**Background**

We test cranes and lifting gear at customers' sites, and we build our own field equipment. Our crews move 500 kg test weights and palletised machines through workshops where forklifts can't go. We need a powered platform truck, with an operator walking behind it, for about 30 crews; we plan to build 30 a year.

**Goals**

- Carry 1.5 t, spread over a 1,100 x 1,100 mm pallet placed anywhere on the deck.
- Travel at 2 km/h on the level, and start fully laden on a 2% slope.
- Turn round within a 3 m aisle.
- Run for 4 hours on a battery that one person changes without tools.
- Work from hand grips, or by radio from beside the load.
- Allow a failed drive, with its electrics, to be exchanged whole on site within an hour.

**Constraints**

- Deck surface at most 350 mm above the floor.
- At most 2.6 m long and 1.6 m wide over everything.
- Empty mass at most 400 kg, for our vans' tail lifts.
- Grips between 0.95 and 1.3 m above the floor.
- Dry indoor concrete, with gentle humps and dips of up to 10 mm.
- The handle must take a 400 N push, since the truck must still be movable by hand when its power fails.
- Touching a person with an end or a corner must stop the truck before its padding is squeezed solid. The operator must not be trapped when it reverses.
- A power failure must stop it and hold it on the slope.

The maker has a general metalworking and assembly shop, with machining, sheet work, welding, printing and wiring. It has regular suppliers for castings, forgings, mouldings, extrusions, springs, rubber, heat treatment, coatings, circuit boards and standard drive parts.

**Design reasoning**

## What 1.5 t asks of the wheels

I budget 360 kg for the empty truck, so 1,860 kg rolls. With 2% rolling resistance, a 2% slope and a start at 0.2 m/s², the push is 365 + 365 + 372 = 1,102 N. On two 200 mm wheels that is 55 N m each.

The casters stand 1,480 mm apart. With the pallet flush with the front edge and the casters trailing, each front caster carries about 660 kg. If the pallet also stands 60 mm to one side, flush with the deck's edge, one of them carries about 740 kg, or 765 kg in a turn on the spot, which swings the wheels 62 mm sideways. I buy casters rated at 700 kg, so a load right at the front must stand within 30 mm of the middle, and on the middle for such a turn.

## Layout: turning in 3 m and keeping grip

| Choice | Option | At the brief's limits | Result |
|---|---|---|---|
| Drive | Steered drive wheel at one end, fixed pair at the other | Turns about the fixed pair; far corner sweeps 3.9 m | Too wide |
| | **Two drive wheels at mid-length, four swivel casters** | Sweeps 2.57 m | Chosen |
| Drive wheel mounting | Rigid | At the foot of a 2% slope the floor lies 740 x 0.02 / 2 = 7.4 mm below the wheels | No grip |
| | **Sprung, 33 mm up and 30 mm down** | The slope, a 10 mm hump, the casters in 10 mm dips and 4.9 mm of frame sag together need 32.3 mm of rise | Chosen |
| Wheel guide | Plain bushes on the spring poles | Wheel offset and traction press the bushes against the poles, and friction takes part of the 1.2 kN of spring | May stick |
| | **Two ball rails** | Roll freely under the same load | Chosen |
| Bumper | Deep enough to stop from 2 km/h | About 350 mm at each end; truck 2.71 m long | Too long |
| | **85 mm deep at the ends** | Stops from 0.2 m/s | Chosen, with a limit on use |

For exchange, both wheels, the battery and the electrics sit in one U-shaped steel housing under the deck. Eight M10 screws hold it. One dowel enters a hole and the other a slot, so weld scatter can't jam them. The cart stands on its casters without it. The module is 258 mm high; a 50 mm frame and 5 mm deck bring the surface to 313 mm.

## Frame under the pallet

Four 50 mm square tubes run lengthwise. A central pallet bends them with 14.7 kN x (1,480/4 − 1,100/8) = 3.4 kN m. Each side rail takes 27%. Its weakest section is at the module screws, with a 25 mm access hole above and a 13 mm hole below: 0.93 kN m / 5.0 cm³ = 185 MPa, ignoring the deck. With the pallet 60 mm to one side it is about 210 MPa. S235 would leave a margin of 1.12 where 1.5 is usual, so the side rails are S355 tube, for 355 / 210 = 1.7.

The posts are 40 x 2.5 mm tube. A 400 N push on the crossbar, 599 mm above the upper socket screws, puts 120 N m into each, about 37 MPa at the screw's hole.

## Wheel units

**Spring load.** Both wheels together must press less than the empty weight, 3.5 kN, or the casters lift. Two springs of 12 N/mm, pressed 50 mm, give about 1.2 kN; the wheel unit's own weight brings it to 1.36 kN a side. The springs are 171 mm long when free. At the top of the rise, with the buffers squeezed, they are 85 mm long and still 12 mm from solid.

**Drive.** A 400 W motor gives 1.27 N m x 50 x 0.9 = 57 N m through a right-angle gearbox, against 55 needed. At 2 km/h it runs at 2,650 of its 3,000 rpm. The right angle lets the motor lie lengthwise in a 280 mm wide arm. Swinging the casters round takes an estimated 470 N m, or 42 N m at each wheel. The drives limit the peak to 110 N m; the gearbox stands 120.

**Bottoming.** An obstacle can put half the laden weight, 9 kN, on one wheel. At the tread's edge with a 20% side force:

- The two carriages take 9 kN x 82 mm + 1.8 kN x 140 mm = 990 N m, of 1,140.
- The outer wheel bearing takes 14.1 kN, of 15.3.

With the pallet 60 mm to that side these become 1,045 N m and 14.9 kN. The side force is a guess; it must be measured, or a stronger bearing found, before release.

The wheel's web is dished 24 mm outward, which leaves room for a bearing on each side of the tread's middle. The gearbox only turns the axle. Two polyurethane buffers end the rise.

**Brakes.** From 2 km/h a power failure leaves 287 J x 0.9 / 2 = 129 J for each motor brake, rated at 140. From the 2.26 km/h that the motors can reach it would be 165 J, so the drives cap the speed at 2 km/h. A latching lever under each arm releases it for pushing.

## Touching people

The bumper trips within 6 mm and yields an estimated 52 mm. From 0.2 m/s at 0.8 m/s² the truck brakes in 25 mm, or about 31 mm with the controls' delay, so reverse and radio travel are held to that speed. A belly pad stands 73 mm beyond the grips; pressing it bars reverse and moves the truck 150 mm away. A safety relay, separate from the control boards, acts on the drives, brakes and contactor.

## Materials and processes for 30 a year

Nothing here repays a mould or a press tool.

| Pieces | Material | Process and what it asks |
|---|---|---|
| Frame, handle | S235 tube; side rails S355 | Sawn square, welded; most holes drilled in jigs after welding |
| Deck, hatch, housing, skirts | S235 sheet and plate | Laser cut, some bent, powder coated; hand edges broken |
| Console tub, battery fittings, switch bracket | DC01 sheet, 2 mm | Laser cut and bent |
| Mounting plates, guide walls, slide blocks, clamps | 6061-T6 | Milled; rail grooves cut in one set-up |
| Carriers | S235, 12 mm | Laser cut, then bored once for gearbox and hub |
| Hubs, spring nuts, poles | C45 | Turned |
| Axles | 42CrMo4 | Turned, hardened under the seal, ground |
| Wheel cores | Cast iron | Turned from bar; bought band tyres pressed on |
| Bumpers | Foam, 5052 rails, ABS and PA12 pressers | Routed; bent; routed; printed |
| Grips | PA12 | Printed from nylon powder |

I buy motors, gearboxes, drives, ball rails, casters, battery, switchgear and safety sensors.

## Battery and cables

The battery holds 48 V x 24.5 Ah = 1,176 Wh, which is 294 W for 4 hours. Rolling the full load at 2 km/h takes 365 N x 0.556 m/s = 203 W at the floor; losses and electrics take the rest.

Motor cables are clamped in each arm and hang in a loop to the moving motor. The two control leads run behind the crossbar, down the right post and along the skirt, and plug in at the right arm.

## Assembly and service

Weld and coat the frame, handle and housing, and bolt the casters to the frame. Build the wheel units on the bench, lift them into the arms from below, shim and screw them. Fit the gear plate, battery bay and lid. Lower the cart onto the module and screw down through the deck. Add handle, bumpers, control module, hatch and battery.

The arm covers give access to wheels and springs, the hatch to the electrics. To change the battery, lift off the side door, remove one thumb screw with its latch, and slide the pack out.

## Check against the brief

- **1.5 t:** missed in the corners, where a pallet flush with both edges puts up to 765 kg on a 700 kg caster. Within 30 mm of the middle it is met by calculation for straight travel on a flat floor, with next to no margin, but missed in a turn on the spot, at up to 730 kg; how the four casters share the load over humps is to be tested. They need a rating above 765 kg, with the margin for humps worked out first; larger casters may raise the deck. On a flat floor the frame holds everywhere, at no more than about 210 of 355 MPa, a margin of 1.7. The load must be spread, not set on one spot between tubes.
- **2 km/h on the level:** met; the drives cap it at 2.
- **Start on 2%:** torque met. In a 10 mm dip the tyres need a friction of 0.49; to be tested. Above 1 degree (1.75%) the tilt switch allows only 0.2 m/s. At 1.5 degrees (2.6%) it bars the way, so with one pair of casters on a 10 mm hump, at 2.7%, the start is missed; that step must be set higher.
- **3 m aisle:** met by radio, 2.57 m; an operator at the grips stands outside that circle and needs more room, still to be measured. Is turning by radio enough there? Swinging the loaded casters round takes a friction of about 0.31 at the drive wheels; to be tested.
- **4 hours:** to be tested, and not shown for constant laden travel: after 203 / 0.9 = 226 W and about 30 W of electrics, 38 W is left for motor and drive losses, and none for slopes. If the crews travel like that, the battery must grow.
- **Battery change without tools:** met, with one thumb screw and a 9 kg pack.
- **Grips and radio:** both provided.
- **Drive exchange in an hour:** to be tested.
- **Deck height:** met, 313 mm, which leaves 37 mm for larger casters.
- **Size:** met, 2.36 x 1.43 m, including the belly pad.
- **Mass:** 360 kg estimated; to be weighed.
- **Grip height:** met, about 1.07 to 1.18 m.
- **Humps and dips:** downward travel met: a dip, casters on humps and the slope's foot take 10 + 10 + 7.4 = 27.4 of 30 mm. Upward it isn't shown: under a central pallet the four long tubes, 75 cm⁴ together, sag up to 4.9 mm without the deck's help. With the casters in dips and a drive wheel on a hump at the top of the slope, that takes 7.4 + 10 + 10 + 4.9 = 32.3 of the 33 mm of rise. With the pallet 60 mm to one side the sag is about 5.5 mm, which leaves 0.1 mm for tread squash and tolerances; the rise must be lengthened, or the sag proved smaller. Empty, the casters carry only 0.8 kN. The springs take that over when both drive wheels rise about 17 mm, and sooner at one end, so on a hump at the top of the slope the truck can rock, and also on the level when the casters stand in dips, which makes 20 mm. The spring load must be worked out again, against the grip it costs.
- **400 N push:** met by the handle. The effort of pushing it against the gearboxes is to be tested. Laden, moving it by hand is missed at 400 N: rolling takes 365 N, and the 35 N left allows each gearbox 1.8 N m of drag at its wheel, too little for 50:1. May a second person push at the crossbar? Their 800 N would put about 74 MPa into each post.
- **Stop on touch:** to be tested at 0.2 m/s, where the estimates leave about 15 mm of foam, or 4 mm at a friction of 0.3. Down the 2% slope at that friction it is missed: at least 52 mm are needed after the trip, and 46 are left. The foam must be deeper or the speed lower. It is also missed at 2 km/h, which needs 0.21 m. Full speed is therefore only for forward travel with the operator at the grips, keeping the way clear. A safety laser scanner at the front must slow the truck to 0.2 m/s before it reaches anyone; it has to look out under the bumper, within 75 mm of the floor. Its range is to be worked out, whether humps trip it is to be tested, and it will react to walls too.
- **Operator not trapped:** to be tested.
- **Power failure:** stop met by calculation on the level from 2 km/h, at 129 of 140 J for each brake; down a slope, to be tested. On 2%, gravity pulls 365 N, and the locked wheels hold about 820 N at a friction of 0.3.

One purchase stays open: the brake lever's 195 mm cranked rod suits only this truck, so the motor's supplier may not offer it.

The model that follows doesn't have the new casters, the scanner or the other changes named above yet. I won't release it without them, or before it has been moved by hand, laden.

design.py (build123d, millimetres) builds the pieces and their assembly, and ends with product, the parts list, where each made piece names the folder of its shop programs. Its other words: bodies: what moves as one, the first standing still; joins: how the copies of a body hold; joints: a tree, each at 0 in the pose drawn; stops: copies that meet at the end of a range; couples: gears, screws, belts and cables; rolls: how it runs on the floor; springs: their two ends; cables: drawn only; order: each copy with the way it comes from, and how far; show: about six seconds of the product at work; along: threaded on before the wire is fixed; carries: the load of its use; yearly: how many are made in a year; spec: the ratings, loads, sizes and flows of such a product; drives: what moves each axis; tools: tool points with their payload. Part 1 of 4:

FILE: design.py
"""Heavy-load transport platform for 1.5 t: a caster cart with a bolt-on drive module and a control module.

x runs across the cart and the front is toward -y. The origin is on the floor between the drive wheels.
"""

import math
from itertools import accumulate

from build123d import *


# ---------------------------------------------------------------- standard threads and heads
PITCH = {3: 0.5, 4: 0.7, 5: 0.8, 6: 1, 8: 1.25, 10: 1.5, 12: 1.75}
TAP_DRILL = {3: 2.5, 4: 3.3, 5: 4.2, 6: 5, 8: 6.8, 10: 8.5, 12: 10.2}
CLEAR = {3: 3.4, 4: 4.5, 5: 5.5, 6: 6.6, 8: 9, 10: 11, 12: 13.5}  # ISO 273 medium
CAP_HEAD = {3: (5.5, 2.5), 4: (7, 3), 5: (8.5, 4), 6: (10, 5), 8: (13, 6), 10: (16, 8)}  # diameter, key
BUTTON_HEAD = {3: (5.7, 2), 4: (7.6, 2.5), 5: (9.5, 3), 6: (10.5, 4), 8: (14, 5)}  # diameter, key
HEX_HEAD = {12: (18, 7.5)}  # across flats, height
WASHER = {12: (13, 19.5, 2)}  # DIN 25201 wedge-lock pair: bore, outside, thickness
CAPTIVE_WASHER = (22, 2)  # DIN 6908 for M10: outside, thickness
SHOULDER_SCREW = (8, 5, 9, 13, 3.1)  # DIN 923 M6: shoulder and its length, length of thread, head and its height
CLINCH, CLINCH_SHANK = {4: (5.4, 7.9, 2), 5: (6.4, 8.7, 2), 6: (8.7, 11, 4)}, 0.9  # self-clinching nuts: hole, body, height
RIVET_NUT, RIVET_HEAD_T = {5: (7, 10, 10), 8: (11, 14, 14.5)}, 1.5  # hole, head, length as set
SINK = 2.24  # ISO 10642 head, in diameters
DRILL_POINT = 0.3  # 118 degrees, in diameters
LEAD_IN = 0.5
EDGE_BREAK = 0.4  # on the cut edges of sheet that a hand meets
PANEL_HOLE, PANEL_KEY, PANEL_THREAD = 22.3, (3.2, 24.1), 22  # IEC 60947-5-1 panel switches, with the notch for their lug

# ---------------------------------------------------------------- main sizes
PAYLOAD_KG = 1500
MODULE_W, MODULE_L, MODULE_H = 1250, 910, 258
DECK_W, DECK_L, DECK_T = 1220, 2000, 5
TUBE, OUTER_WALL, INNER_WALL = 50, 3.2, 2.5  # frame tubes
FRAME_MID, FRAME_TOP = MODULE_H + TUBE / 2, MODULE_H + TUBE
DECK_Z = FRAME_TOP + DECK_T
RAIL_X, END_Y = (DECK_W - TUBE) / 2, (DECK_L - TUBE) / 2

# ---------------------------------------------------------------- frame and deck
HATCH_W, HATCH_GAP, HATCH_FRONT_GAP, HATCH_R = 780, 3, 8, 6
HATCH_L, HATCH_Y = 580, -370  # opens over the electrics
HATCH_SCREW_X, HATCH_SCREW_Y = 376, 225
HAND_SLOT, HAND_SLOT_AT = (110, 32), (250, 80)  # one for each hand, with 54 of room underneath
RIB, RIB_L, RIB_X = 40, HATCH_L - TUBE, 130
STRINGER_X = HATCH_W / 2
CROSS_YS = (HATCH_Y - HATCH_L / 2 - 5, HATCH_Y + HATCH_L / 2 + 5, 250, 620)
RAIL_L, END_L, CROSS_L = DECK_L - 2 * TUBE, DECK_W - 2 * TUBE, 2 * STRINGER_X - TUBE
BEARER_L, BEARER_X = RAIL_X - STRINGER_X - TUBE, (RAIL_X + STRINGER_X) / 2
MOUNT_XS, MOUNT_Y, ACCESS_D = (450, RAIL_X), 65, 25  # the module's bolts, reached through the deck
MOUNT_HOLE = 13  # takes up the scatter of the welded housing
DOWEL_D, DOWEL_L, DOWEL_HOLE, DOWEL_MOUTH, DOWEL_PROUD = 8, 16, 8.2, 11, 6
DOWEL_Y, DOWEL_SLOT_X, DOWEL_SLOT_L = 95, 535, 14  # the left dowel enters a hole, the right one a slot across the cart
SOCKET_WALL, SOCKET_H, SOCKET_FOOT_T, SOCKET_DRAIN = 4.5, 135, 5, 16
POST_SCREW_Z = 366  # this screw and the skirt's corner screw draw the post to the socket's rear wall
TOE_W, TOE_H = 40, 65
CASTER_X, CASTER_Y = 505, 740
RISER, RISER_L, RISER_PITCH = 50, RAIL_X - STRINGER_X + TUBE, 150
PAD_W, PAD_L, PAD_T = 160, 210, 15
CASTER_H = MODULE_H - RISER - PAD_T
CASTER_D, CASTER_TREAD, CASTER_CAMBER, CASTER_TRAIL, CASTER_PIN = 150, 50, 3, 75, 20  # hard, crowned and long in trail, so that they swivel under load
CASTER_PLATE, CASTER_HOLES, CASTER_T = (140, 110), (105, 80), 6  # EN 12532 top plate

# ---------------------------------------------------------------- skirts and bumpers
SKIRT_T, SKIRT_R, SKIRT_Z, SKIRT_RETURN, SKIRT_STEP_Z = 3, 8, 75, 385, 180
SKIRT_H = FRAME_TOP - SKIRT_Z
SKIRT_SCREW_Z, SKIRT_SCREW_XS, SKIRT_SCREW_YS = 278, (35, 515), (805, 880)
FOAM_H, FOAM_FRONT, FOAM_SIDE, FOAM_RETURN, FOAM_CORNER, FOAM_EDGE = 185, 85, 100, 140, 45, 8
SKIRT_IN_X = DECK_W / 2 + RIVET_HEAD_T  # its returns bear on the heads of the rivet nuts
FOAM_IN_X, FOAM_IN_R = SKIRT_IN_X + SKIRT_T, SKIRT_R + SKIRT_T
CHANNEL_W, CHANNEL_H, CHANNEL_T = 160, 15, 2  # nearly as high as the foam, which bears on the pressure strip inside it
BEND_X, BEND_Y = FOAM_IN_X - FOAM_IN_R, SKIRT_R  # the centre of the skirt's corner, where the rails end
LONG_CHANNEL, SHORT_CHANNEL = 2 * BEND_X, 96
SHORT_CHANNEL_Y = BEND_Y + SHORT_CHANNEL / 2
CHANNEL_HOLE_OFFSET = 35  # between the switching strips
LONG_CHANNEL_HOLES = [(x, s * CHANNEL_HOLE_OFFSET) for x, s in zip(range(-550, 551, 220), (1, -1) * 3)]
SHORT_CHANNEL_HOLES = [(s * 25, s * CHANNEL_HOLE_OFFSET) for s in (1, -1)]
GROOVE_R = FOAM_IN_R + CHANNEL_H  # also the disc cutter's radius
SENSE_W, SENSE_H, SENSE_OFFSET = 14, 8, 60  # an upper and a lower switching strip run along the face, round both corners and along both returns
PRESSER_W, PRESSER_T, PRESSER_RIB, PRESSER_RIB_H, PRESSER_PITCH, PRESSER_RIBS = 150, 2, 4, 3, 40, 29  # its ribs rest on both strips
CORNER_PRESSER_T, CORNER_PRESSER_LEG = 3.2, 38  # its leg along the face; the other is as long as the return rail
BUMPER_LEAD_X, BUMPER_LEAD_HOLE, RAIL_LEAD_HOLE = 574, 18, 20  # the lead's plug passes

# ---------------------------------------------------------------- handle
POST, POST_WALL, POST_TOP, POST_CAP_T, POST_CAP_PRESS = 40, 2.5, 1450, 4, 0.08
POST_L = POST_TOP - POST_CAP_T - MODULE_H
POST_Y = END_Y + (TUBE - 2 * SOCKET_WALL - POST) / 2
BAR_D, BAR_WALL, BAR_Z, BAR_L = 32, 2.5, 965, 2 * RAIL_X - POST
TIE, TIE_HEAD, TIE_XS = (4.8, 1.2), 6, (-280, -470)  # the control leads are tied behind the crossbar
POST_CLIP_ZS, POST_LEAD_Z = (900, 690, 480), 410  # and clipped to the back of the right post, which they leave at this height
CONTROL_LEADS = (6, 7)  # diameters of the leads for the controls and for the stop circuit

# ---------------------------------------------------------------- drive housing
HOUSING_Z, HOUSING_TOP, HOUSING_X = 100, 254, MODULE_W / 2
BODY_L, ARM_W = 400, 280
BODY_REAR = -110
BODY_FRONT, BODY_Y = BODY_REAR - BODY_L, BODY_REAR - BODY_L / 2
ARM_L = MODULE_L - BODY_L
ARM_END, ARM_IN, ARM_X = BODY_REAR + ARM_L, HOUSING_X - ARM_W, HOUSING_X - ARM_W / 2
PAN_T, PAN_LIP, LID_T, DOOR_T, PLATE_T, THIN_T = 2.5, 26, 1.5, 2, 3, 2
PAN_W, PAN_H, FLOOR_Z = MODULE_W - 2 * DOOR_T, HOUSING_TOP - LID_T - HOUSING_Z, HOUSING_Z + PAN_T
ARM_H = HOUSING_TOP - HOUSING_Z
LID_SCREWS = [(x, BODY_Y + s * (BODY_L / 2 - 18)) for x in (-345, -115, 115, 345) for s in (-1, 1)]  # all under the hatch
FAN_X, INLET_X, VENT_Z = 283, 487, 170
VENT_SLOT, VENT_PITCH, VENT_COUNT = (60, 8), (65, 13), (2, 5)
SWITCH_WINDOW = (125, 60)  # in place of the right inlet
LID_NOTCH, LID_SLOT, LID_SLOT_AT = (90, 10), (50, 8), (575, 14)
FAN, FAN_T, FAN_HOLES, GUARD_WIRE = 80, 25, 71.5, 1.6
DOOR_SLOT, DOOR_SLOT_AT, DOOR_SCREW_Z, DOOR_SCREW_PITCH = (120, 16), (-304, 190), 164, 368
KEYHOLE_D, KEYHOLE_W, DOOR_LIFT = 14, 8.4, 12  # the door hangs on two shoulder screws and is lifted off by its slot
END_FRAME_POST, END_FRAME_HEAD = 25, 18
ARM_NOTCH, ARM_NOTCH_YS = (75, 8), (187, 325)
COVER_GAP, TAB, TAB_Z, TAB_HOLES = 0.5, (20, 80, 6), 190, 50  # the arm's outer side comes off for wheel and springs
TAB_YS = (BODY_REAR + TAB[0] / 2, ARM_END - PLATE_T - TAB[0] / 2)
BAY_W, BAY_END = 150, 382
LEAD_X, LEAD_Z, LEAD_HOLE = 385, 212, 26  # way of the motor's cables
MOTOR_NOTCH_W, MOTOR_NOTCH_TOP = 72, 175
SHIM, SHIM_T = (15, 90), 2  # between guide wall and bulkhead, chosen from 1 to 3 thick
BULKHEAD_Y = SHIM_T - BODY_REAR
SHELF_Z, SHELF_YS, SHELF_FLANGE = 195, (BULKHEAD_Y + PLATE_T, 352), 22
RESISTOR, RESISTOR_AT, RESISTOR_HOLES = (30, 130, 20), (505, 205), 144
CLAMP_BLOCK, CLAMP_BLOCK_YS, CLAMP_BLOCK_HOLES = (80, 20, 25), (300, 338), 64
CLAMP_GROOVES = ((-20, 8), (-8, 6), (2, 5))  # place and width for the power, encoder and brake cables
CLAMP_SQUEEZE = 0.9  # a groove's depth, in diameters of its cable

# ---------------------------------------------------------------- wheel unit, given for the +x side
WHEEL_D, WHEEL_W, WHEEL_X = 200, 60, 560
TYRE_BORE, TYRE_BAND_T, TYRE_PRESS, TREAD_EDGE = 160, 4, 0.09, 5  # press-on band tyre 200/60-160
AXLE_Z = WHEEL_D / 2
RISE, DROOP, OVERTRAVEL = 33, 30, 8  # the buffers touch at the end of the rise and give 3 under 9 kN; nothing else meets within the overtravel
MOUNT_IN, MOUNT_OUT, MOUNT_L, MOUNT_T = 424, 615, 219, 12
MOUNT_Z = MODULE_H - MOUNT_T
WALL_T, WALL_L, WALL_Z, WALL_SLOT, WALL_LEAD_IN = 15, -2 * BODY_REAR, 38, 92, 3
WALL_X = MOUNT_IN + 5 + WALL_T / 2
WALL_FACE, WALL_H = WALL_X + WALL_T / 2, MOUNT_Z - WALL_Z
WALL_TOP_YS = (-96, -48, -24, 0, 24, 48, 96)  # clear of the module's inner bolts
WALL_END_ZS = (120, 150, 180)
GUIDE_W, GUIDE_H, GUIDE_L, GUIDE_PITCH, GUIDE_SCREW_SEAT, GUIDE_HOLE = 23, 22, 175, 60, 13, 7  # ISO 12090-1 profile rail, size 25
GUIDE_Y, GUIDE_Z, GUIDE_GROOVE, GUIDE_FLOAT = 84, 144, 2, 1  # the master rail lies against its groove's inner flank; at every other flank the rails have this much room
CARRIAGE, CARRIAGE_H, CARRIAGE_HOLES, CARRIAGE_THREAD = (48, 105, 30.5), 36, (35, 50), 8  # its long, low carriage
CARRIAGE_SCREW_SEAT = 4.5  # under the heads of its cap screws, which stay clear of the springs
POLE_X, POLE_Y, POLE_HEAD_HOLES = 507, 86, 36
POLE_D, POLE_PLAY, POLE_THREAD_L, POLE_PITCH, POLE_HEAD = 20, 0.05, 45, 1.5, (52, 30, 8)  # the poles carry the springs and guide nothing
FOOT_W, FOOT_H, FOOT_NOSE, FOOT_SCREW_PITCH = 40, 16, 18, 22
DROOP_D, DROOP_T = 36, 3
BUFFER_D, BUFFER_H, BUFFER_X, BUFFER_Y, BUFFER_STUD = 40, 30, 503, 30, 10
BLOCK_W, BLOCK_BODY_W, BLOCK_DEPTH, BLOCK_WALL, BLOCK_LIP = 216, 120, 49, 8, 13
BLOCK_NOTCH_R, BLOCK_POCKET_R, BLOCK_SCREWS = 8, 5, ((54, 20), (54, 58), (20, 58))
BLOCK_X, BLOCK_Z, BLOCK_TOP = WALL_FACE - GUIDE_GROOVE + CARRIAGE_H, WALL_Z + FOOT_H + DROOP_T + DROOP, MOUNT_Z - BUFFER_H - RISE
BUSH_D, BUSH_BORE, BUSH_PLAY, BUSH_L, BUSH_FLANGE, SPRING_PILOT, BUSH_COLLAR = 25, 21.5, 0.2, 6, (38, 2), 29, 4
SPRING_D, SPRING_WIRE, SPRING_COILS, SPRING_FREE, SPRING_L = 40, 5, 12.5, 171, 121  # 12 N/mm, 590 N as set
SPRING_Z = BLOCK_Z + BLOCK_WALL + BUSH_FLANGE[1]
SEAT_H, SEAT_PILOT_H, SEAT_HOLE, SEAT_HOLE_COUNT = 8, 4, (4, 5), 8  # holes for a DIN 1810 B pin spanner
CARRIER_X, CARRIER_T, CARRIER_L, CARRIER_BELOW, CARRIER_CORNER = 512, 12, 128, 60, 26
CARRIER_FACE, CARRIER_ABOVE = CARRIER_X + CARRIER_T, BLOCK_TOP - BLOCK_LIP - AXLE_Z
PILOT_D, BOLT_CIRCLE, SLIP = 80, 100, 0.04  # the gearbox's face: pilot 80, four M6 on 100
BEARING_BORE, BEARING_D, BEARING_W, BEARING_LAND, BEARING_LIP, SEAT_PRESS = 35, 72, 17, 45, 61, 0.01  # ISO 15 6207
SEAL_D, SEAL_W, SPACER_L = 62, 8, 30  # DIN 3760 45 x 62 x 8; the spacers set one bearing on each side of the tread's middle
INNER_SPACER_D, OUTER_SPACER_BORE, SPACER_PLAY, SEAL_LEAD_IN = 43, 65, 0.2, 1.5
BORE_CLIP, SHAFT_CLIP = (75, 2.5, 2.65), (33, 1.5, 1.6)  # DIN 472 and DIN 471: groove, thickness, groove width
HUB_X, HUB_END, HUB_D, HUB_FLANGE_D, HUB_FLANGE_T = 516, 596, 84, 118, 9
BEARING_X = HUB_X + 7
SHOULDER_X = BEARING_X + 2 * BEARING_W + SPACER_L
WEB_T, RIM_T, WHEEL_PILOT, WHEEL_CIRCLE, DISH = 8, 8, 36, 62, 24  # the web is dished outward, over the outer bearing
WEB_X = WHEEL_X + WHEEL_W / 2 + DISH - WEB_T
AXLE_FLANGE_D, AXLE_FLANGE_T, AXLE_END_D, AXLE_END_X = 78, 8, 20, 478
KEY, KEY_L, KEY_DEPTH, KEY_PRESS, KEY_X = 6, 28, 3.5, 0.03, 497  # DIN 6885 A 6 x 6 x 28 in a P9 keyway
GEAR_RATIO, GEAR_FLANGE, GEAR_FLANGE_T, GEAR_D, BEVEL_BOX = 50, 90, 15, 84, 70
MOTOR_X, MOTOR_Y, MOTOR, MOTOR_PILOT, MOTOR_CIRCLE, MOTOR_SHAFT = 389, 70, 60, 50, 70, 14  # 60 mm servo flange
MOTOR_FLANGE_T, STATOR_L, BRAKE_L, ENCODER_L, MOTOR_PLUG_H = 7, 85, 35, 30, 18
RELEASE_BOSS, RELEASE_HUB, RELEASE_ROD, RELEASE_SWING = (30, 14), (20, 10), 8, 20  # the brake's hand release
RELEASE_WAY = ((0, 0), (40, 0), (155, 45), (195, 45))  # its knob lies just behind the lower edge of the arm's cover

# ---------------------------------------------------------------- battery and switchgear
BATTERY, BATTERY_AT = (330, 170, 100), (-410, -260)
BATTERY_OUT, BATTERY_IN = BATTERY_AT[0] - BATTERY[0] / 2, BATTERY_AT[0] + BATTERY[0] / 2
TUNNEL_L, TUNNEL_PLAY, TUNNEL_FOOT = 300, 1, 24
FLARE_L, FLARE_ANGLE, FLARE_ROOT, FLARE_INSET = 16, 30, 5, 8  # roof and sides open 8 at the mouth
TUNNEL_HOLES = (240, BATTERY[1] + 2 * TUNNEL_PLAY + 30)
DOCK, DOCK_HOLES, DOCK_PLUG, DOCK_PLUG_HOLES, DOCK_PLUG_Z = (90, 34, 75), 60, (38, 18), 56, 48  # width, foot, height
DOCK_GAP = 10  # the battery stops on the plug's nose, clear of the screws
LATCH, LATCH_SLOT = (40, 34, 24), 10
BRACKET, BRACKET_AT, BRACKET_HOLES = (170, 34, 105), (-INLET_X, BODY_FRONT + 10), 148  # closes the window from behind
BRACKET_UNITS = {"Main switch": -38, "Fuse holder": 7, "Control fuse": 42}
ANGLE_HOLE = 22  # from the upright's face to the screws in an angle's foot
GEAR_PLATE, GEAR_PLATE_AT = (510, 300, 6), (85, -315)  # lifts out through the hatch
GEAR_Z = FLOOR_Z + GEAR_PLATE[2]
GEAR_PLATE_SCREWS = [(GEAR_PLATE_AT[0] + i * 240, GEAR_PLATE_AT[1] + j * 138) for i in (-1, 0, 1) for j in (-1, 1)]
DRIVE, DRIVE_XS, DRIVE_Y, DRIVE_HOLES, DRIVE_BASE_T = (160, 97, 36), (255, -65), -245, (150, 60), 2.5
DIN_RAIL, DIN_AT, DIN_HOLES = (380, 35, 7.5), (85, -400), (-170, 0, 170)  # EN 60715 top-hat rail
DIN_DEPTH, DIN_SHOULDER, DIN_TERMINAL_Y = 90, 42, 36
DIN_UNITS = {  # width and height, in their order along the rail
    "Contactor": (54, 85),
    "Precharge unit": (36, 60),
    "Distribution block": (50, 50),
    "Converter": (53, 55),
    "Safety relay": (90, 100),
    "Radio receiver": (36, 60),
}
DIN_EDGES = list(accumulate((width for width, _ in DIN_UNITS.values()), initial=-69))
DIN_END_STOP = (9, 30, 50)  # width, height, depth
TILT, TILT_AT, TILT_HOLES, TILT_FOOT_T = (40, 50, 26), (305, -370), 64, 2.5  # the tilt switch lies flat on the gear plate
BOARD_T, BOARD_HOLE, STANDOFF_H = 1.6, 3.2, 10
MAIN_BOARD, MAIN_BOARD_AT = (140, 100), (95, -245)
MAIN_BOARD_SCREWS = [(x, y) for x in (-65, 0, 65) for y in (-45, 45)]
MAIN_PLUGS = {
    "supply": (-50, -40), "precharge": (-30, -40), "safety": (16, -40), "radio": (36, -40), "fan left": (58, -20), "fan right": (53, -40),
    "drives": (-18, 40), "console": (18, 40),
}
SOCKET_THREAD, SOCKET_HOLE, SOCKET_Z = 16, 16.2, 218
ARM_SOCKET_XS = (-375, -415, -455)  # controls, stop circuit and rear bumper, on the end of the right arm
FRONT_SOCKET_X = 585  # front bumper, on the front wall
ANTENNA_AT, ANTENNA_THREAD, ANTENNA_HOLE = (400, -400), 12, 12.5  # under the floor, with a free view all round
CLIP, CLIP_WAY, CLIP_GAP = (22, 20, 12), (15, 8), 2  # adhesive cable clip, its opening, and the gap between the two wings that a lead is pressed through

# ---------------------------------------------------------------- control module, z from the crossbar toward the operator
CONSOLE_W, CONSOLE_H, CONSOLE_D = 350, 150, 115
CONSOLE_TILT, CONSOLE_BACK, CONSOLE_DROP = 40, 50, 15
CONSOLE_T, CONSOLE_LIP, PANEL_T = 2, 19, 3
DOUBLER = (30, 140, 6)  # spreads a bar clamp's load across the tub's back
TUB_D = CONSOLE_D - PANEL_T
PANEL_SCREWS = [(x, s * (CONSOLE_H / 2 - 12)) for x in (-162, 0, 162) for s in (-1, 1)]
BAR_CLAMP_X, BAR_CLAMP_W, BAR_CLAMP_D, BAR_CLAMP_GAP, BAR_CLAMP_HOLES, BAR_CLAMP_FOOT_HOLES = 152, 30, 70, 1, 50, 24
BAR_CLAMP_SEAT = 12  # under the heads of the cap's screws
BAR_DOWEL_DEPTH = 12  # a dowel in each clamp keeps the module from turning on the bar
GRIP_AT, GRIP_FLANGE, GRIP_FLANGE_T, GRIP_HOLES, GRIP_CABLE_HOLE, GRIP_WALL = (125, -34), (58, 46, 8), 12, (44, 30), 14, 4
GRIP_ROWS = ((GRIP_FLANGE_T, 42, 42), (30, 33, 36), (65, 35, 40), (95, 33, 37), (120, 37, 40))  # height, width, depth
GRIP_L, GRIP_TOP_T = GRIP_ROWS[-1][0], 2
GUARD_H, GUARD_T = 7, 3  # the rocker lies sunk in a rim, so that only a thumb works it
ROCKER_Z = GRIP_L - GUARD_H
TRIGGER_Z, TRIGGER_Y, TRIGGER_BOSS, TRIGGER_HOLE = 85, -22, 26, 16.2  # enabling switch under the forefinger
ROCKER_HOLE = (13, 19.4)  # for a 21 x 15 snap-in rocker
PANEL_SWITCHES = {  # the panel faces the operator
    "Stop button": (0, -28), "Key switch": (60, -28), "Source selector": (-60, -28),
    "Speed knob": (-110, 32), "Reset button": (-55, 32), "Horn": (0, 32), "Status lamp": (110, 32), "Battery gauge": (55, 32),
}
INPUT_BOARD, INPUT_BOARD_HOLES, INPUT_BOARD_AT, INPUT_STANDOFF_H, STANDOFF_HOLE = (120, 70), (110, 60), (-15, 0), 8, 4.2
INPUT_PLUGS = {
    "Grip right": (-40, -28), "Horn": (0, -28), "Key switch": (20, -28), "Grip left": (40, -28),
    "Speed knob": (-42, 28), "Battery gauge": (-6, 28), "Status lamp": (12, 28), "trunk": (36, 28),
}
CONSOLE_SOCKETS_AT, GLAND_AT = ((-70, 52), (-110, 52)), (-60, 45)  # controls and stop circuit in the back, the pad's lead in the lower wall
BELLY_PAD, BELLY_PAD_HOLES, BELLY_LEAD_HOLE = (260, 56, 100), 200, 12  # stands 73 proud of the grips
APRON_Y, APRON_L = CONSOLE_H / 2 + 12, 70  # the panel's lip, bent down to the upright, carries the pad

# ---------------------------------------------------------------- cargo
WEIGHT, WEIGHT_CHANNEL, WEIGHT_BAR_D = (494, 650, 445), (240, 150, 120), 40  # channel: mouth, floor, depth
BASE_T, WEIGHT_Y, REAR_WEIGHT_X = 45, -10, -45


# ================================================================ features
# Left and right are the operator's.
UP, DOWN, LEFT, RIGHT, BACK, FORE = (0, 0, 1), (0, 0, -1), (1, 0, 0), (-1, 0, 0), (0, 1, 0), (0, -1, 0)
ON, UNDER = (Align.CENTER, Align.CENTER, Align.MIN), (Align.CENTER, Align.CENTER, Align.MAX)
BOTH = (1, -1)


def at(x, y, z, out=UP, along=None):
    """A place on a face, with its z pointing out of the face."""
    return Plane((x, y, z), x_dir=along or (BACK if out[0] else LEFT), z_dir=out).location


def corners(a, b, x=0, y=0):
    return [(x + i * a / 2, y + j * b / 2) for i in BOTH for j in BOTH]


def circle_of(d, count, start=0):
    angles = [math.radians(start + k * 360 / count) for k in range(count)]
    return [(d / 2 * math.cos(a), d / 2 * math.sin(a)) for a in angles]


def on_top(points, z):
    return [at(x, y, z) for x, y in points]


def through(d, depth):
    Cylinder(d / 2, depth, align=UNDER, mode=Mode.SUBTRACT)


def blind(d, depth):
    through(d, depth)
    with Locations((0, 0, -depth)):
        Cone(0, d / 2, DRILL_POINT * d, align=UNDER, mode=Mode.SUBTRACT)


def tapped(size, depth):
    blind(TAP_DRILL[size], depth + 3 * PITCH[size])
    through(size, depth)


def countersunk(size, depth):
    CounterSinkHole(CLEAR[size] / 2, SINK * size / 2, depth, 90)


def rivet_seat(size, depth):
    CounterSinkHole(RIVET_NUT[size][0] / 2, RIVET_NUT[size][1] / 2, depth, 90)


def panel_hole(plane):
    with BuildSketch(plane) as hole:
        Circle(PANEL_HOLE / 2)
        Rectangle(PANEL_KEY[0], PANEL_KEY[1] - PANEL_HOLE / 2, align=(Align.CENTER, Align.MIN))
    return hole.sketch


def tube_section(w, h, wall, plane=Plane.YZ):
    with BuildSketch(plane) as section:
        RectangleRounded(w, h, 2 * wall)
        RectangleRounded(w - 2 * wall, h - 2 * wall, wall, mode=Mode.SUBTRACT)
    return section.sketch


def bent_section(points, t, r, plane):
    """Sheet of thickness t along a middle line, with bends of inside radius r."""
    with BuildSketch(plane) as section:
        with BuildLine():
            FilletPolyline(*points, radius=r + t / 2)
        trace(line_width=t)
    return section.sketch


def half_section(points):
    """The outline (radius, z) of a turned piece."""
    with BuildSketch(Plane.XZ) as section:
        with BuildLine():
            Polyline(*points, close=True)
        make_face()
    return section.sketch


def hexagon(flats, z=0):
    with BuildSketch(Plane.XY.offset(z)) as section:
        RegularPolygon(flats / 2, 6, major_radius=False)
    return section.sketch


# ================================================================ frame and deck
RAIL_NUTS = [at(s * y, -TUBE / 2, SKIRT_SCREW_Z - FRAME_MID, FORE) for y in SKIRT_SCREW_YS for s in BOTH]
RAIL_ACCESS = [at(s * MOUNT_Y, 0, TUBE / 2) for s in BOTH]
RAIL_BOLTS = [at(s * MOUNT_Y, 0, -TUBE / 2, DOWN) for s in BOTH]
RAIL_DOWEL = [at(DOWEL_Y, 0, -TUBE / 2, DOWN)]


def make_side_rail():
    with BuildPart() as rail:
        extrude(tube_section(TUBE, TUBE, OUTER_WALL), RAIL_L / 2, both=True)
        for places, d in ((RAIL_NUTS, RIVET_NUT[8][0]), (RAIL_ACCESS, ACCESS_D), (RAIL_BOLTS, MOUNT_HOLE)):
            with Locations(*places):
                through(d, 2 * OUTER_WALL)
        with Locations(*RAIL_DOWEL):
            CounterSinkHole(DOWEL_HOLE / 2, DOWEL_MOUTH / 2, 2 * OUTER_WALL, 90)
    return rail.part


END_NUTS = [at(s * x, -TUBE / 2, SKIRT_SCREW_Z - FRAME_MID, FORE) for x in SKIRT_SCREW_XS for s in BOTH]


def make_end_member():
    with BuildPart() as member:
        extrude(tube_section(TUBE, TUBE, OUTER_WALL), END_L / 2, both=True)
        with Locations(*END_NUTS):
            rivet_seat(8, 2 * OUTER_WALL)
    return member.part


STRINGER_NUTS = [at(HATCH_Y + s * HATCH_SCREW_Y, side * (STRINGER_X - HATCH_SCREW_X), TUBE / 2) for s in BOTH for side in BOTH]


def make_stringer():
    """Drilled along both edges, so that one piece serves either side of the hatch."""
    with BuildPart() as stringer:
        extrude(tube_section(TUBE, TUBE, INNER_WALL), RAIL_L / 2, both=True)
        with Locations(*STRINGER_NUTS):
            rivet_seat(5, 2 * INNER_WALL)
    return stringer.part


def make_cross_member():
    with BuildPart() as member:
        extrude(tube_section(TUBE, TUBE, INNER_WALL), CROSS_L / 2, both=True)
    return member.part


BEARER_ACCESS, BEARER_BOLTS = [at(MOUNT_XS[0] - BEARER_X, 0, TUBE / 2)], [at(MOUNT_XS[0] - BEARER_X, 0, -TUBE / 2, DOWN)]
BEARER_SLOT = (DOWEL_SLOT_X - BEARER_X, 0, -TUBE / 2)


def make_bearer():
    with BuildPart() as bearer:
        extrude(tube_section(TUBE, TUBE, OUTER_WALL), BEARER_L / 2, both=True)
        for places, d in ((BEARER_ACCESS, ACCESS_D), (BEARER_BOLTS, MOUNT_HOLE)):
            with Locations(*places):
                through(d, 2 * OUTER_WALL)
        with BuildSketch(Plane(BEARER_SLOT)):
            SlotOverall(DOWEL_SLOT_L, DOWEL_HOLE)
        extrude(amount=2 * OUTER_WALL, mode=Mode.SUBTRACT)
    return bearer.part


CORNER_NUTS = [at(0, -TUBE / 2, SKIRT_SCREW_Z - MODULE_H, FORE)]


def make_corner_tube():
    with BuildPart() as corner:
        extrude(tube_section(TUBE, TUBE, SOCKET_WALL, Plane.XY), TUBE)
        with Locations(*CORNER_NUTS):
            rivet_seat(8, 2 * SOCKET_WALL)
    return corner.part


POST_NUT_ZS = (SKIRT_SCREW_Z, POST_SCREW_Z)
SOCKET_BOLTS = [at(0, -TUBE / 2, z - MODULE_H, FORE) for z in POST_NUT_ZS]


def make_post_socket():
    with BuildPart() as socket:
        extrude(tube_section(TUBE, TUBE, SOCKET_WALL, Plane.XY), SOCKET_H)
        with Locations(*SOCKET_BOLTS):
            through(CLEAR[8], 2 * SOCKET_WALL)
    return socket.part


def make_socket_foot():
    with BuildPart() as foot:
        with BuildSketch():
            RectangleRounded(TUBE - SOCKET_WALL, TUBE - SOCKET_WALL, SOCKET_WALL * 1.5)
            Circle(SOCKET_DRAIN / 2, mode=Mode.SUBTRACT)
        extrude(amount=SOCKET_FOOT_T)
    return foot.part


def make_toe_rail():
    with BuildPart() as rail:
        extrude(tube_section(TOE_W, TOE_H, INNER_WALL), END_L / 2, both=True)
    return rail.part


def make_riser():
    with BuildPart() as riser:
        extrude(tube_section(RISER, RISER, OUTER_WALL), RISER_L / 2, both=True)
    return riser.part


PAD_TAPS = on_top(corners(*CASTER_HOLES), PAD_T)


def make_caster_pad():
    with BuildPart() as pad:
        with BuildSketch():
            RectangleRounded(PAD_W, PAD_L, PAD_T)
        extrude(amount=PAD_T)
        with Locations(*PAD_TAPS):
            through(12, PAD_T)
    return pad.part


MOUNT_BOLTS = [(s * x, t * MOUNT_Y) for s in BOTH for x in MOUNT_XS for t in BOTH]


def make_deck():
    with BuildPart() as deck:
        with BuildSketch():
            RectangleRounded(DECK_W, DECK_L, 2 * SOCKET_WALL)
            with Locations(*[(s * (RAIL_X + 2), END_Y + 2) for s in BOTH]):
                Rectangle(TUBE + 5, TUBE + 5, mode=Mode.SUBTRACT)
            with Locations((0, HATCH_Y + (HATCH_GAP - HATCH_FRONT_GAP) / 2)):
                RectangleRounded(HATCH_W + 2 * HATCH_GAP, HATCH_L + HATCH_GAP + HATCH_FRONT_GAP, HATCH_R + HATCH_GAP, mode=Mode.SUBTRACT)
            with Locations(*MOUNT_BOLTS):
                Circle(ACCESS_D / 2, mode=Mode.SUBTRACT)
        extrude(amount=DECK_T)
    return deck.part


HATCH_SINKS = on_top(corners(2 * HATCH_SCREW_X, 2 * HATCH_SCREW_Y), DECK_T)


def make_hatch():
    with BuildPart() as hatch:
        with BuildSketch():
            RectangleRounded(HATCH_W, HATCH_L, HATCH_R)
            with Locations(*[(s * HAND_SLOT_AT[0], HAND_SLOT_AT[1]) for s in BOTH]):
                SlotOverall(*HAND_SLOT, mode=Mode.SUBTRACT)
        extrude(amount=DECK_T)
        with Locations(*HATCH_SINKS):
            countersunk(5, DECK_T)
    return hatch.part


def make_hatch_rib():
    with BuildPart() as rib:
        extrude(tube_section(RIB, RIB, INNER_WALL), RIB_L / 2, both=True)
    return rib.part


# ================================================================ skirts and bumpers, about the foot of the skirt, in the plane of the frame's end face
SKIRT_SCREWS = [at(s * x, -SKIRT_T, SKIRT_SCREW_Z - SKIRT_Z, FORE) for x in SKIRT_SCREW_XS for s in BOTH]
SKIRT_SCREWS += [at(s * FOAM_IN_X, DECK_L / 2 - y, SKIRT_SCREW_Z - SKIRT_Z, (s, 0, 0)) for y in SKIRT_SCREW_YS for s in BOTH]
CORNER_SCREWS = [at(s * RAIL_X, -SKIRT_T, SKIRT_SCREW_Z - SKIRT_Z, FORE) for s in BOTH]
CHANNEL_SCREWS = [at(x, 0, FOAM_H / 2 + z, BACK) for x, z in LONG_CHANNEL_HOLES]
CHANNEL_SCREWS += [at(s * SKIRT_IN_X, SHORT_CHANNEL_Y + y, FOAM_H / 2 + s * z, (-s, 0, 0)) for y, z in SHORT_CHANNEL_HOLES for s in BOTH]
SKIRT_LEAD = [at(BUMPER_LEAD_X, 0, FOAM_H / 2, BACK)]


def make_skirt():
    """Behind the bumper its returns step up, clear of the swivelling casters."""
    x, y = SKIRT_IN_X + SKIRT_T / 2, -SKIRT_T / 2
    with BuildPart() as skirt:
        extrude(bent_section([(-x, SKIRT_RETURN), (-x, y), (x, y), (x, SKIRT_RETURN)], SKIRT_T, SKIRT_R, Plane.XY), SKIRT_H, dir=UP)
        with BuildSketch(Plane.YZ):
            with Locations((FOAM_RETURN, SKIRT_STEP_Z - SKIRT_Z)):
                RectangleRounded(SKIRT_RETURN, SKIRT_H, SKIRT_R, align=(Align.MIN, Align.MAX))
        extrude(amount=DECK_W, both=True, mode=Mode.SUBTRACT)
        for places, d in ((SKIRT_SCREWS + CORNER_SCREWS, CLEAR[8]), (CHANNEL_SCREWS, CLEAR[6]), (SKIRT_LEAD, BUMPER_LEAD_HOLE)):
            with Locations(*places):
                through(d, SKIRT_T)
    return skirt.part


GROOVE_END = SHORT_CHANNEL_Y + SHORT_CHANNEL / 2 + 2 + GROOVE_R


def foam_outline():
    front = -SKIRT_T - FOAM_FRONT
    with BuildSketch() as plan:
        with Locations((0, front)):
            Rectangle(2 * (FOAM_IN_X + FOAM_SIDE), FOAM_RETURN - front, align=(Align.CENTER, Align.MIN))
        fillet(plan.vertices().group_by(Axis.Y)[0], FOAM_CORNER)
        fillet(plan.vertices().group_by(Axis.Y)[-1], 1.5 * FOAM_EDGE)
    return plan.sketch


def make_bumper_foam():
    with BuildPart() as foam:
        extrude(foam_outline(), FOAM_H)
        fillet(foam.edges().group_by(Axis.Z)[0] + foam.edges().group_by(Axis.Z)[-1], FOAM_EDGE)
        with BuildSketch():
            with Locations((0, -SKIRT_T)):
                RectangleRounded(2 * FOAM_IN_X, 2 * FOAM_RETURN, FOAM_IN_R, align=(Align.CENTER, Align.MIN))
        extrude(amount=FOAM_H, mode=Mode.SUBTRACT)
        with BuildSketch(Plane.XY.offset(FOAM_H / 2)):
            with Locations((0, -SKIRT_T - CHANNEL_H)):
                RectangleRounded(2 * (FOAM_IN_X + CHANNEL_H), GROOVE_END + SKIRT_T + CHANNEL_H, GROOVE_R, align=(Align.CENTER, Align.MIN))
        extrude(amount=CHANNEL_W / 2, both=True, mode=Mode.SUBTRACT)
    return foam.part


def channel_section():
    y, z = (CHANNEL_W - CHANNEL_T) / 2, CHANNEL_T / 2
    return bent_section([(-y, CHANNEL_H), (-y, z), (y, z), (y, CHANNEL_H)], CHANNEL_T, CHANNEL_T, Plane.YZ)


LONG_CHANNEL_NUTS = [at(x, y, 0, DOWN) for x, y in LONG_CHANNEL_HOLES]
LONG_CHANNEL_LEAD = [at(BUMPER_LEAD_X, 0, 0, DOWN)]
SHORT_CHANNEL_NUTS = [at(x, y, 0, DOWN) for x, y in SHORT_CHANNEL_HOLES]


def make_bumper_rail():
    with BuildPart() as rail:
        extrude(channel_section(), LONG_CHANNEL / 2, both=True)
        for places, d in ((LONG_CHANNEL_NUTS, CLINCH[6][0]), (LONG_CHANNEL_LEAD, RAIL_LEAD_HOLE)):
            with Locations(*places):
                through(d, CHANNEL_T)
    return rail.part


def make_return_rail():
    with BuildPart() as rail:
        extrude(channel_section(), SHORT_CHANNEL / 2, both=True)
        with Locations(*SHORT_CHANNEL_NUTS):
            through(CLINCH[6][0], CHANNEL_T)
    return rail.part


PRESSER_L = (PRESSER_RIBS - 1) * PRESSER_PITCH + PRESSER_RIB


def make_pressure_strip():
    with BuildPart() as strip:
        Box(PRESSER_L, PRESSER_W, PRESSER_T, align=ON)
        with Locations((0, 0, PRESSER_T)), GridLocations(PRESSER_PITCH, 0, PRESSER_RIBS, 1):
            Box(PRESSER_RIB, PRESSER_W, PRESSER_RIB_H, align=ON)
    return strip.part


def make_corner_presser():
    """Carries the ribs round the corner and along the return, about the centre of the skirt's bend."""
    middle, height = GROOVE_R - CORNER_PRESSER_T / 2, PRESSER_T + PRESSER_RIB_H
    rib_r = GROOVE_R - height / 2
    with BuildPart() as presser:
        points = [(-CORNER_PRESSER_LEG, -middle), (middle, -middle), (middle, SHORT_CHANNEL)]
        extrude(bent_section(points, CORNER_PRESSER_T, GROOVE_R - CORNER_PRESSER_T, Plane.XY), PRESSER_W / 2, both=True)
        with Locations((PRESSER_RIB / 2 - CORNER_PRESSER_LEG, -rib_r)):
            Box(PRESSER_RIB, height, PRESSER_W)
        with PolarLocations(rib_r - PRESSER_T / 4, 3, -90, 90, endpoint=True):
            Box(height - PRESSER_T / 2, PRESSER_RIB, PRESSER_W)
        with Locations((rib_r, SHORT_CHANNEL / 2), (rib_r, SHORT_CHANNEL - PRESSER_RIB / 2)):
            Box(height, PRESSER_RIB, PRESSER_W)
    return presser.part


# ================================================================ handle
POST_NUTS = [at(0, POST / 2, z - MODULE_H, BACK) for z in POST_NUT_ZS]


def make_post():
    with BuildPart() as post:
        extrude(tube_section(POST, POST, POST_WALL, Plane.XY), POST_L)
        with Locations(*POST_NUTS):
            rivet_seat(8, 2 * POST_WALL)
    return post.part


BAR_TILT = Rot(CONSOLE_TILT - 90, 0, 0)
BAR_DOWELS = [BAR_TILT * at(s * BAR_CLAMP_X, 0, BAR_D / 2) for s in BOTH]


def make_crossbar():
    with BuildPart() as bar:
        with BuildSketch(Plane.YZ):
            Circle(BAR_D / 2)
            Circle(BAR_D / 2 - BAR_WALL, mode=Mode.SUBTRACT)
        extrude(amount=BAR_L / 2, both=True)
        with Locations(*BAR_DOWELS):
            through(DOWEL_HOLE, BAR_D / 4)
    return bar.part


# ================================================================ drive housing
PAN_FRONT, PAN_REAR = -BODY_L / 2, BODY_L / 2
PAN = Pos(0, BODY_Y, HOUSING_Z)
TUNNEL_SCREWS = corners(*TUNNEL_HOLES, *BATTERY_AT)
DOCK_SCREWS = [(BATTERY_IN + DOCK_GAP + ANGLE_HOLE, BATTERY_AT[1] + s * DOCK_HOLES / 2) for s in BOTH]
BRACKET_SCREWS = [(BRACKET_AT[0] + s * BRACKET_HOLES / 2, BRACKET_AT[1] + ANGLE_HOLE) for s in BOTH]
LATCH_SCREW = (BATTERY_OUT - ANGLE_HOLE, BATTERY_AT[1])
FAN_SCREWS = [at(x, PAN_FRONT, z - HOUSING_Z, FORE) for s in BOTH for x, z in corners(FAN_HOLES, FAN_HOLES, s * FAN_X, VENT_Z)]
PAN_FLOOR_NUTS = [at(x, y - BODY_Y, 0, DOWN) for x, y in (*TUNNEL_SCREWS, *DOCK_SCREWS, *BRACKET_SCREWS, LATCH_SCREW, *GEAR_PLATE_SCREWS)]
PAN_LIP_NUTS = [at(x, y - BODY_Y, PAN_H) for x, y in LID_SCREWS]
PAN_SOCKET = at(FRONT_SOCKET_X, PAN_FRONT, VENT_Z - HOUSING_Z, FORE)
PAN_ANTENNA = at(ANTENNA_AT[0], ANTENNA_AT[1] - BODY_Y, 0, DOWN)


def make_pan():
    y, z0, z1 = (BODY_L - PAN_T) / 2, PAN_T / 2, PAN_H - PAN_T / 2
    lip = BODY_L / 2 - PAN_LIP
    with BuildPart() as pan:
        extrude(bent_section([(-lip, z1), (-y, z1), (-y, z0), (y, z0), (y, z1), (lip, z1)], PAN_T, PAN_T, Plane.YZ), PAN_W / 2, both=True)
        with BuildSketch(Plane.XZ.offset(BODY_L / 2)):
            with Locations(*[(x, VENT_Z - HOUSING_Z) for x in (-FAN_X, FAN_X, INLET_X)]), GridLocations(*VENT_PITCH, *VENT_COUNT):
                SlotOverall(*VENT_SLOT)
            with Locations((-INLET_X, VENT_Z - HOUSING_Z)):
                RectangleRounded(*SWITCH_WINDOW, VENT_SLOT[1] / 2)
        extrude(amount=-PAN_T, mode=Mode.SUBTRACT)
        for places, d in (
            (FAN_SCREWS, CLEAR[4]),
            (PAN_FLOOR_NUTS + PAN_LIP_NUTS, CLINCH[5][0]),
            ([PAN_SOCKET], SOCKET_HOLE),
            ([PAN_ANTENNA], ANTENNA_HOLE),
            ([at(s * LEAD_X, PAN_REAR, LEAD_Z - HOUSING_Z, BACK) for s in BOTH], LEAD_HOLE),
            ([at(s * WALL_X, PAN_REAR, z - HOUSING_Z, BACK) for s in BOTH for z in WALL_END_ZS], CLEAR[6]),
        ):
            with Locations(*places):
                through(d, PAN_T)
    return pan.part


def make_lid():
    """With the hatch open and a door off, it is unscrewed and slid out sideways from under the frame."""
    with BuildPart() as lid:
        with BuildSketch():
            RectangleRounded(PAN_W, BODY_L, THIN_T)
            with Locations(*[(s * INLET_X, PAN_FRONT) for s in BOTH]):
                RectangleRounded(LID_NOTCH[0], 2 * LID_NOTCH[1], THIN_T, mode=Mode.SUBTRACT)
            with Locations(*[(s * LID_SLOT_AT[0], PAN_FRONT + LID_SLOT_AT[1]) for s in BOTH]):
                SlotOverall(*LID_SLOT, mode=Mode.SUBTRACT)
            with Locations(*[(x, y - BODY_Y) for x, y in LID_SCREWS]):
                Circle(CLEAR[5] / 2, mode=Mode.SUBTRACT)
        extrude(amount=LID_T)
    return lid.part


END_FRAME_NUTS = on_top([(s * DOOR_SCREW_PITCH / 2, DOOR_SCREW_Z - FLOOR_Z) for s in BOTH], PLATE_T)


def make_end_frame():
    w, h = BODY_L - 2 * PAN_T, PAN_H - 2 * PAN_T
    with BuildPart() as frame:
        with BuildSketch() as outline:
            Rectangle(w, h, align=(Align.CENTER, Align.MIN))
            chamfer(outline.vertices(), PAN_T + 1)
            RectangleRounded(w - 2 * END_FRAME_POST, 2 * (h - END_FRAME_HEAD), 2 * PLATE_T, mode=Mode.SUBTRACT)
        extrude(amount=PLATE_T)
        with Locations(*END_FRAME_NUTS):
            through(CLINCH[6][0], PLATE_T)
    return frame.part


def make_door():
    hang = DOOR_SCREW_Z - HOUSING_Z + (SHOULDER_SCREW[0] - KEYHOLE_W) / 2
    with BuildPart() as door:
        with BuildSketch():
            RectangleRounded(BODY_L - 1, ARM_H, DOOR_T, align=(Align.CENTER, Align.MIN))
            with Locations((DOOR_SLOT_AT[0] - BODY_Y, DOOR_SLOT_AT[1] - HOUSING_Z)):
                SlotOverall(*DOOR_SLOT, mode=Mode.SUBTRACT)
            with Locations(*[(s * DOOR_SCREW_PITCH / 2, hang - DOOR_LIFT) for s in BOTH]):
                Circle(KEYHOLE_D / 2, mode=Mode.SUBTRACT)
                with Locations((0, DOOR_LIFT / 2)):
                    SlotCenterToCenter(DOOR_LIFT, KEYHOLE_W, rotation=90, mode=Mode.SUBTRACT)
        extrude(amount=DOOR_T)
    return door.part


def arm_side_outline(gap, hand=1):
    with BuildSketch() as outline:
        with Locations((hand * (ARM_L + gap) / 2, ARM_H / 2)):
            Rectangle(ARM_L - gap, ARM_H)
        with Locations(*[(hand * (y - BODY_REAR), ARM_H) for y in ARM_NOTCH_YS]):
            RectangleRounded(ARM_NOTCH[0], 2 * ARM_NOTCH[1], THIN_T, mode=Mode.SUBTRACT)
    return outline.sketch

def make_arm_side():
    with BuildPart() as side:
        extrude(arm_side_outline(0), PLATE_T)
    return side.part


def cover_sinks(hand):
    return on_top([(hand * (y - BODY_REAR), TAB_Z + s * TAB_HOLES / 2 - HOUSING_Z) for y in TAB_YS for s in BOTH], PLATE_T)


def arm_cover(hand):
    with BuildPart() as cover:
        extrude(arm_side_outline(COVER_GAP, hand), PLATE_T)
        with Locations(*cover_sinks(hand)):
            countersunk(4, PLATE_T)
    return cover.part


def make_left_cover():
    return arm_cover(1)


def make_right_cover():
    return arm_cover(-1)


TAB_TAPS = on_top([(0, s * TAB_HOLES / 2) for s in BOTH], TAB[2])


def make_cover_tab():
    with BuildPart() as tab:
        Box(*TAB, align=ON)
        with Locations(*TAB_TAPS):
            through(4, TAB[2])
    return tab.part


ARM_INSIDE = ARM_W - 2 * PLATE_T


def make_arm_end():
    with BuildPart() as end:
        Box(ARM_INSIDE, ARM_H - PLATE_T, PLATE_T, align=(Align.CENTER, Align.MIN, Align.MIN))
    return end.part


def make_socket_plate():
    """The end of the right arm, where a hand reaches the plugs from the side."""
    with BuildPart() as plate:
        add(make_arm_end())
        with Locations(*on_top([(x + ARM_X, SOCKET_Z - HOUSING_Z) for x in ARM_SOCKET_XS], PLATE_T)):
            through(SOCKET_HOLE, PLATE_T)
    return plate.part


def make_wall_shim():
    with BuildPart() as shim:
        with BuildSketch():
            RectangleRounded(*SHIM, SHIM_T)
            with Locations(*[(0, z - WALL_END_ZS[1]) for z in WALL_END_ZS]):
                Circle(CLEAR[6] / 2, mode=Mode.SUBTRACT)
        extrude(amount=SHIM_T)
    return shim.part


def make_bulkhead():
    with BuildPart() as bulkhead:
        with BuildSketch():
            Rectangle(ARM_INSIDE, ARM_H - PLATE_T, align=(Align.CENTER, Align.MIN))
            with Locations((MOTOR_X - ARM_X, 0)):
                RectangleRounded(MOTOR_NOTCH_W, 2 * (MOTOR_NOTCH_TOP - HOUSING_Z), 2 * PLATE_T, mode=Mode.SUBTRACT)
            with Locations((LEAD_X - ARM_X, LEAD_Z - HOUSING_Z)):
                Circle(LEAD_HOLE / 2, mode=Mode.SUBTRACT)
            with Locations(*[(WALL_X - ARM_X, z - HOUSING_Z) for z in WALL_END_ZS]):
                Circle(CLEAR[6] / 2, mode=Mode.SUBTRACT)
        extrude(amount=PLATE_T)
    return bulkhead.part


def make_arm_top():
    """Open over the mounting plate and over the bay."""
    with BuildPart() as top:
        with BuildSketch():
            with Locations((0, BODY_REAR)):
                Rectangle(ARM_INSIDE, ARM_L, align=(Align.CENTER, Align.MIN))
            with Locations((MOUNT_IN - 1 - ARM_X, 0)):
                Rectangle(ARM_W, WALL_L + 1, align=(Align.MIN, Align.CENTER), mode=Mode.SUBTRACT)
            with Locations((0, WALL_L / 2 - 2 * PLATE_T)):
                RectangleRounded(BAY_W, BAY_END - WALL_L / 2 + 2 * PLATE_T, 2 * PLATE_T, align=(Align.CENTER, Align.MIN), mode=Mode.SUBTRACT)
        extrude(amount=PLATE_T)
    return top.part


RESISTOR_SCREWS = [(RESISTOR_AT[0] - ARM_X, RESISTOR_AT[1] + s * RESISTOR_HOLES / 2) for s in BOTH]
CLAMP_BLOCK_SCREWS = [(s * CLAMP_BLOCK_HOLES / 2, y) for y in CLAMP_BLOCK_YS for s in BOTH]
SHELF_NUTS = on_top(sorted({(s * x, y) for x, y in RESISTOR_SCREWS + CLAMP_BLOCK_SCREWS for s in BOTH}), THIN_T)


def make_shelf():
    """Drilled for a resistor on either side of its middle, so that one piece serves both arms."""
    x, z = (ARM_INSIDE - THIN_T) / 2, THIN_T / 2
    with BuildPart() as shelf:
        section = bent_section([(-x, SHELF_FLANGE), (-x, z), (x, z), (x, SHELF_FLANGE)], THIN_T, THIN_T, Plane.XZ.offset(-SHELF_YS[0]))
        extrude(section, SHELF_YS[1] - SHELF_YS[0], dir=BACK)
        with Locations(*SHELF_NUTS):
            through(CLINCH[4][0], THIN_T)
    return shelf.part


CLAMP_BLOCK_BOLTS = [at(s * CLAMP_BLOCK_HOLES / 2, 0, 0, DOWN) for s in BOTH]


def make_cable_clamp():
    with BuildPart() as clamp:
        Box(*CLAMP_BLOCK, align=ON)
        for x, w in CLAMP_GROOVES:
            with Locations((x, 0, 0)):
                Box(w, CLAMP_BLOCK[1], CLAMP_SQUEEZE * w, align=ON, mode=Mode.SUBTRACT)
        with Locations(*CLAMP_BLOCK_BOLTS):
            through(CLEAR[4], CLAMP_BLOCK[2])
    return clamp.part


# ================================================================ suspension
MOUNT_X = (MOUNT_IN + MOUNT_OUT) / 2
MOUNT_WALL_SINKS = on_top([(WALL_X - MOUNT_X, y) for y in WALL_TOP_YS], MOUNT_T)
MOUNT_POLE_SINKS = on_top(corners(POLE_HEAD_HOLES, 2 * POLE_Y, POLE_X - MOUNT_X), MOUNT_T)
MOUNT_CART_TAPS = on_top([(x - MOUNT_X, y) for x, y in MOUNT_BOLTS if x > 0], MOUNT_T)
MOUNT_DOWELS = on_top([(RAIL_X - MOUNT_X, DOWEL_Y), (DOWEL_SLOT_X - MOUNT_X, -MOUNT_Y)], MOUNT_T)  # the left plate uses the first, the right one the second


def make_mounting_plate():
    with BuildPart() as plate:
        with BuildSketch():
            RectangleRounded(MOUNT_OUT - MOUNT_IN, MOUNT_L, 3)
        extrude(amount=MOUNT_T)
        with Locations(*MOUNT_WALL_SINKS, *MOUNT_POLE_SINKS):
            countersunk(6, MOUNT_T)
        for places, d in ((MOUNT_CART_TAPS, 10), (MOUNT_DOWELS, DOWEL_D)):
            with Locations(*places):
                through(d, MOUNT_T)
    return plate.part


WALL_THREAD = 15
WALL_TOP_TAPS = [at(y, WALL_H, WALL_T / 2, BACK) for y in WALL_TOP_YS]
WALL_END_TAPS = [at(s * WALL_L / 2, z - WALL_Z, WALL_T / 2, (s, 0, 0)) for s in BOTH for z in WALL_END_ZS]
WALL_FOOT_BOLTS = [at(s * POLE_Y + t * FOOT_SCREW_PITCH / 2, FOOT_H / 2, 0, DOWN) for s in BOTH for t in BOTH]
WALL_GUIDES = on_top([(s * GUIDE_Y, GUIDE_Z - WALL_Z) for s in BOTH], WALL_T - GUIDE_GROOVE)
WALL_GROOVES = ((GUIDE_Y + GUIDE_FLOAT / 2, GUIDE_W + GUIDE_FLOAT), (-GUIDE_Y, GUIDE_W + 2 * GUIDE_FLOAT))  # middle and width, for the master rail and the free one
GUIDE_HOLES = [Pos(0, k * GUIDE_PITCH, 0) for k in (-1, 0, 1)]
WALL_GUIDE_TAPS = [guide * hole for guide in WALL_GUIDES for hole in GUIDE_HOLES]


def wall_outline():
    with BuildSketch() as outline:
        Rectangle(WALL_L, WALL_H, align=(Align.CENTER, Align.MIN))
        chamfer(outline.vertices().group_by(Axis.Y)[-1], WALL_LEAD_IN)
        SlotCenterToCenter(2 * (AXLE_Z + RISE + OVERTRAVEL - WALL_Z), WALL_SLOT, rotation=90, mode=Mode.SUBTRACT)
    return outline.sketch


def make_guide_wall():
    """An arch over the gearbox, which rises and falls in its slot. The master rail is pressed against its flank while it is screwed down.
    The free rail follows it: its screws are tightened one by one as the slide is run past them."""
    with BuildPart() as wall:
        extrude(wall_outline(), WALL_T)
        for x, width in WALL_GROOVES:
            with Locations((x, 0, WALL_T - GUIDE_GROOVE)):
                Box(width, 2 * WALL_H, GUIDE_GROOVE, align=ON, mode=Mode.SUBTRACT)
        with Locations(*WALL_TOP_TAPS, *WALL_END_TAPS):
            tapped(6, WALL_THREAD)
        for places, d in ((WALL_FOOT_BOLTS, CLEAR[8]), (WALL_GUIDE_TAPS, 6)):
            with Locations(*places):
                through(d, WALL_T)
    return wall.part


POLE_THREAD = (WALL_H - POLE_THREAD_L, WALL_H)


def make_guide_pole():
    r = (POLE_D - POLE_PLAY) / 2
    with BuildPart() as pole:
        revolve(half_section([(0, 0), (r - 1, 0), (r, 1), (r, POLE_THREAD[0]), (POLE_D / 2, POLE_THREAD[0]), (POLE_D / 2, WALL_H - 1), (POLE_D / 2 - 1, WALL_H), (0, WALL_H)]))
    return pole.part


POLE_HEAD_TAPS = on_top([(s * POLE_HEAD_HOLES / 2, 0) for s in BOTH], POLE_HEAD[2])
POLE_HEAD_BORE = on_top([(0, 0)], POLE_HEAD[2])
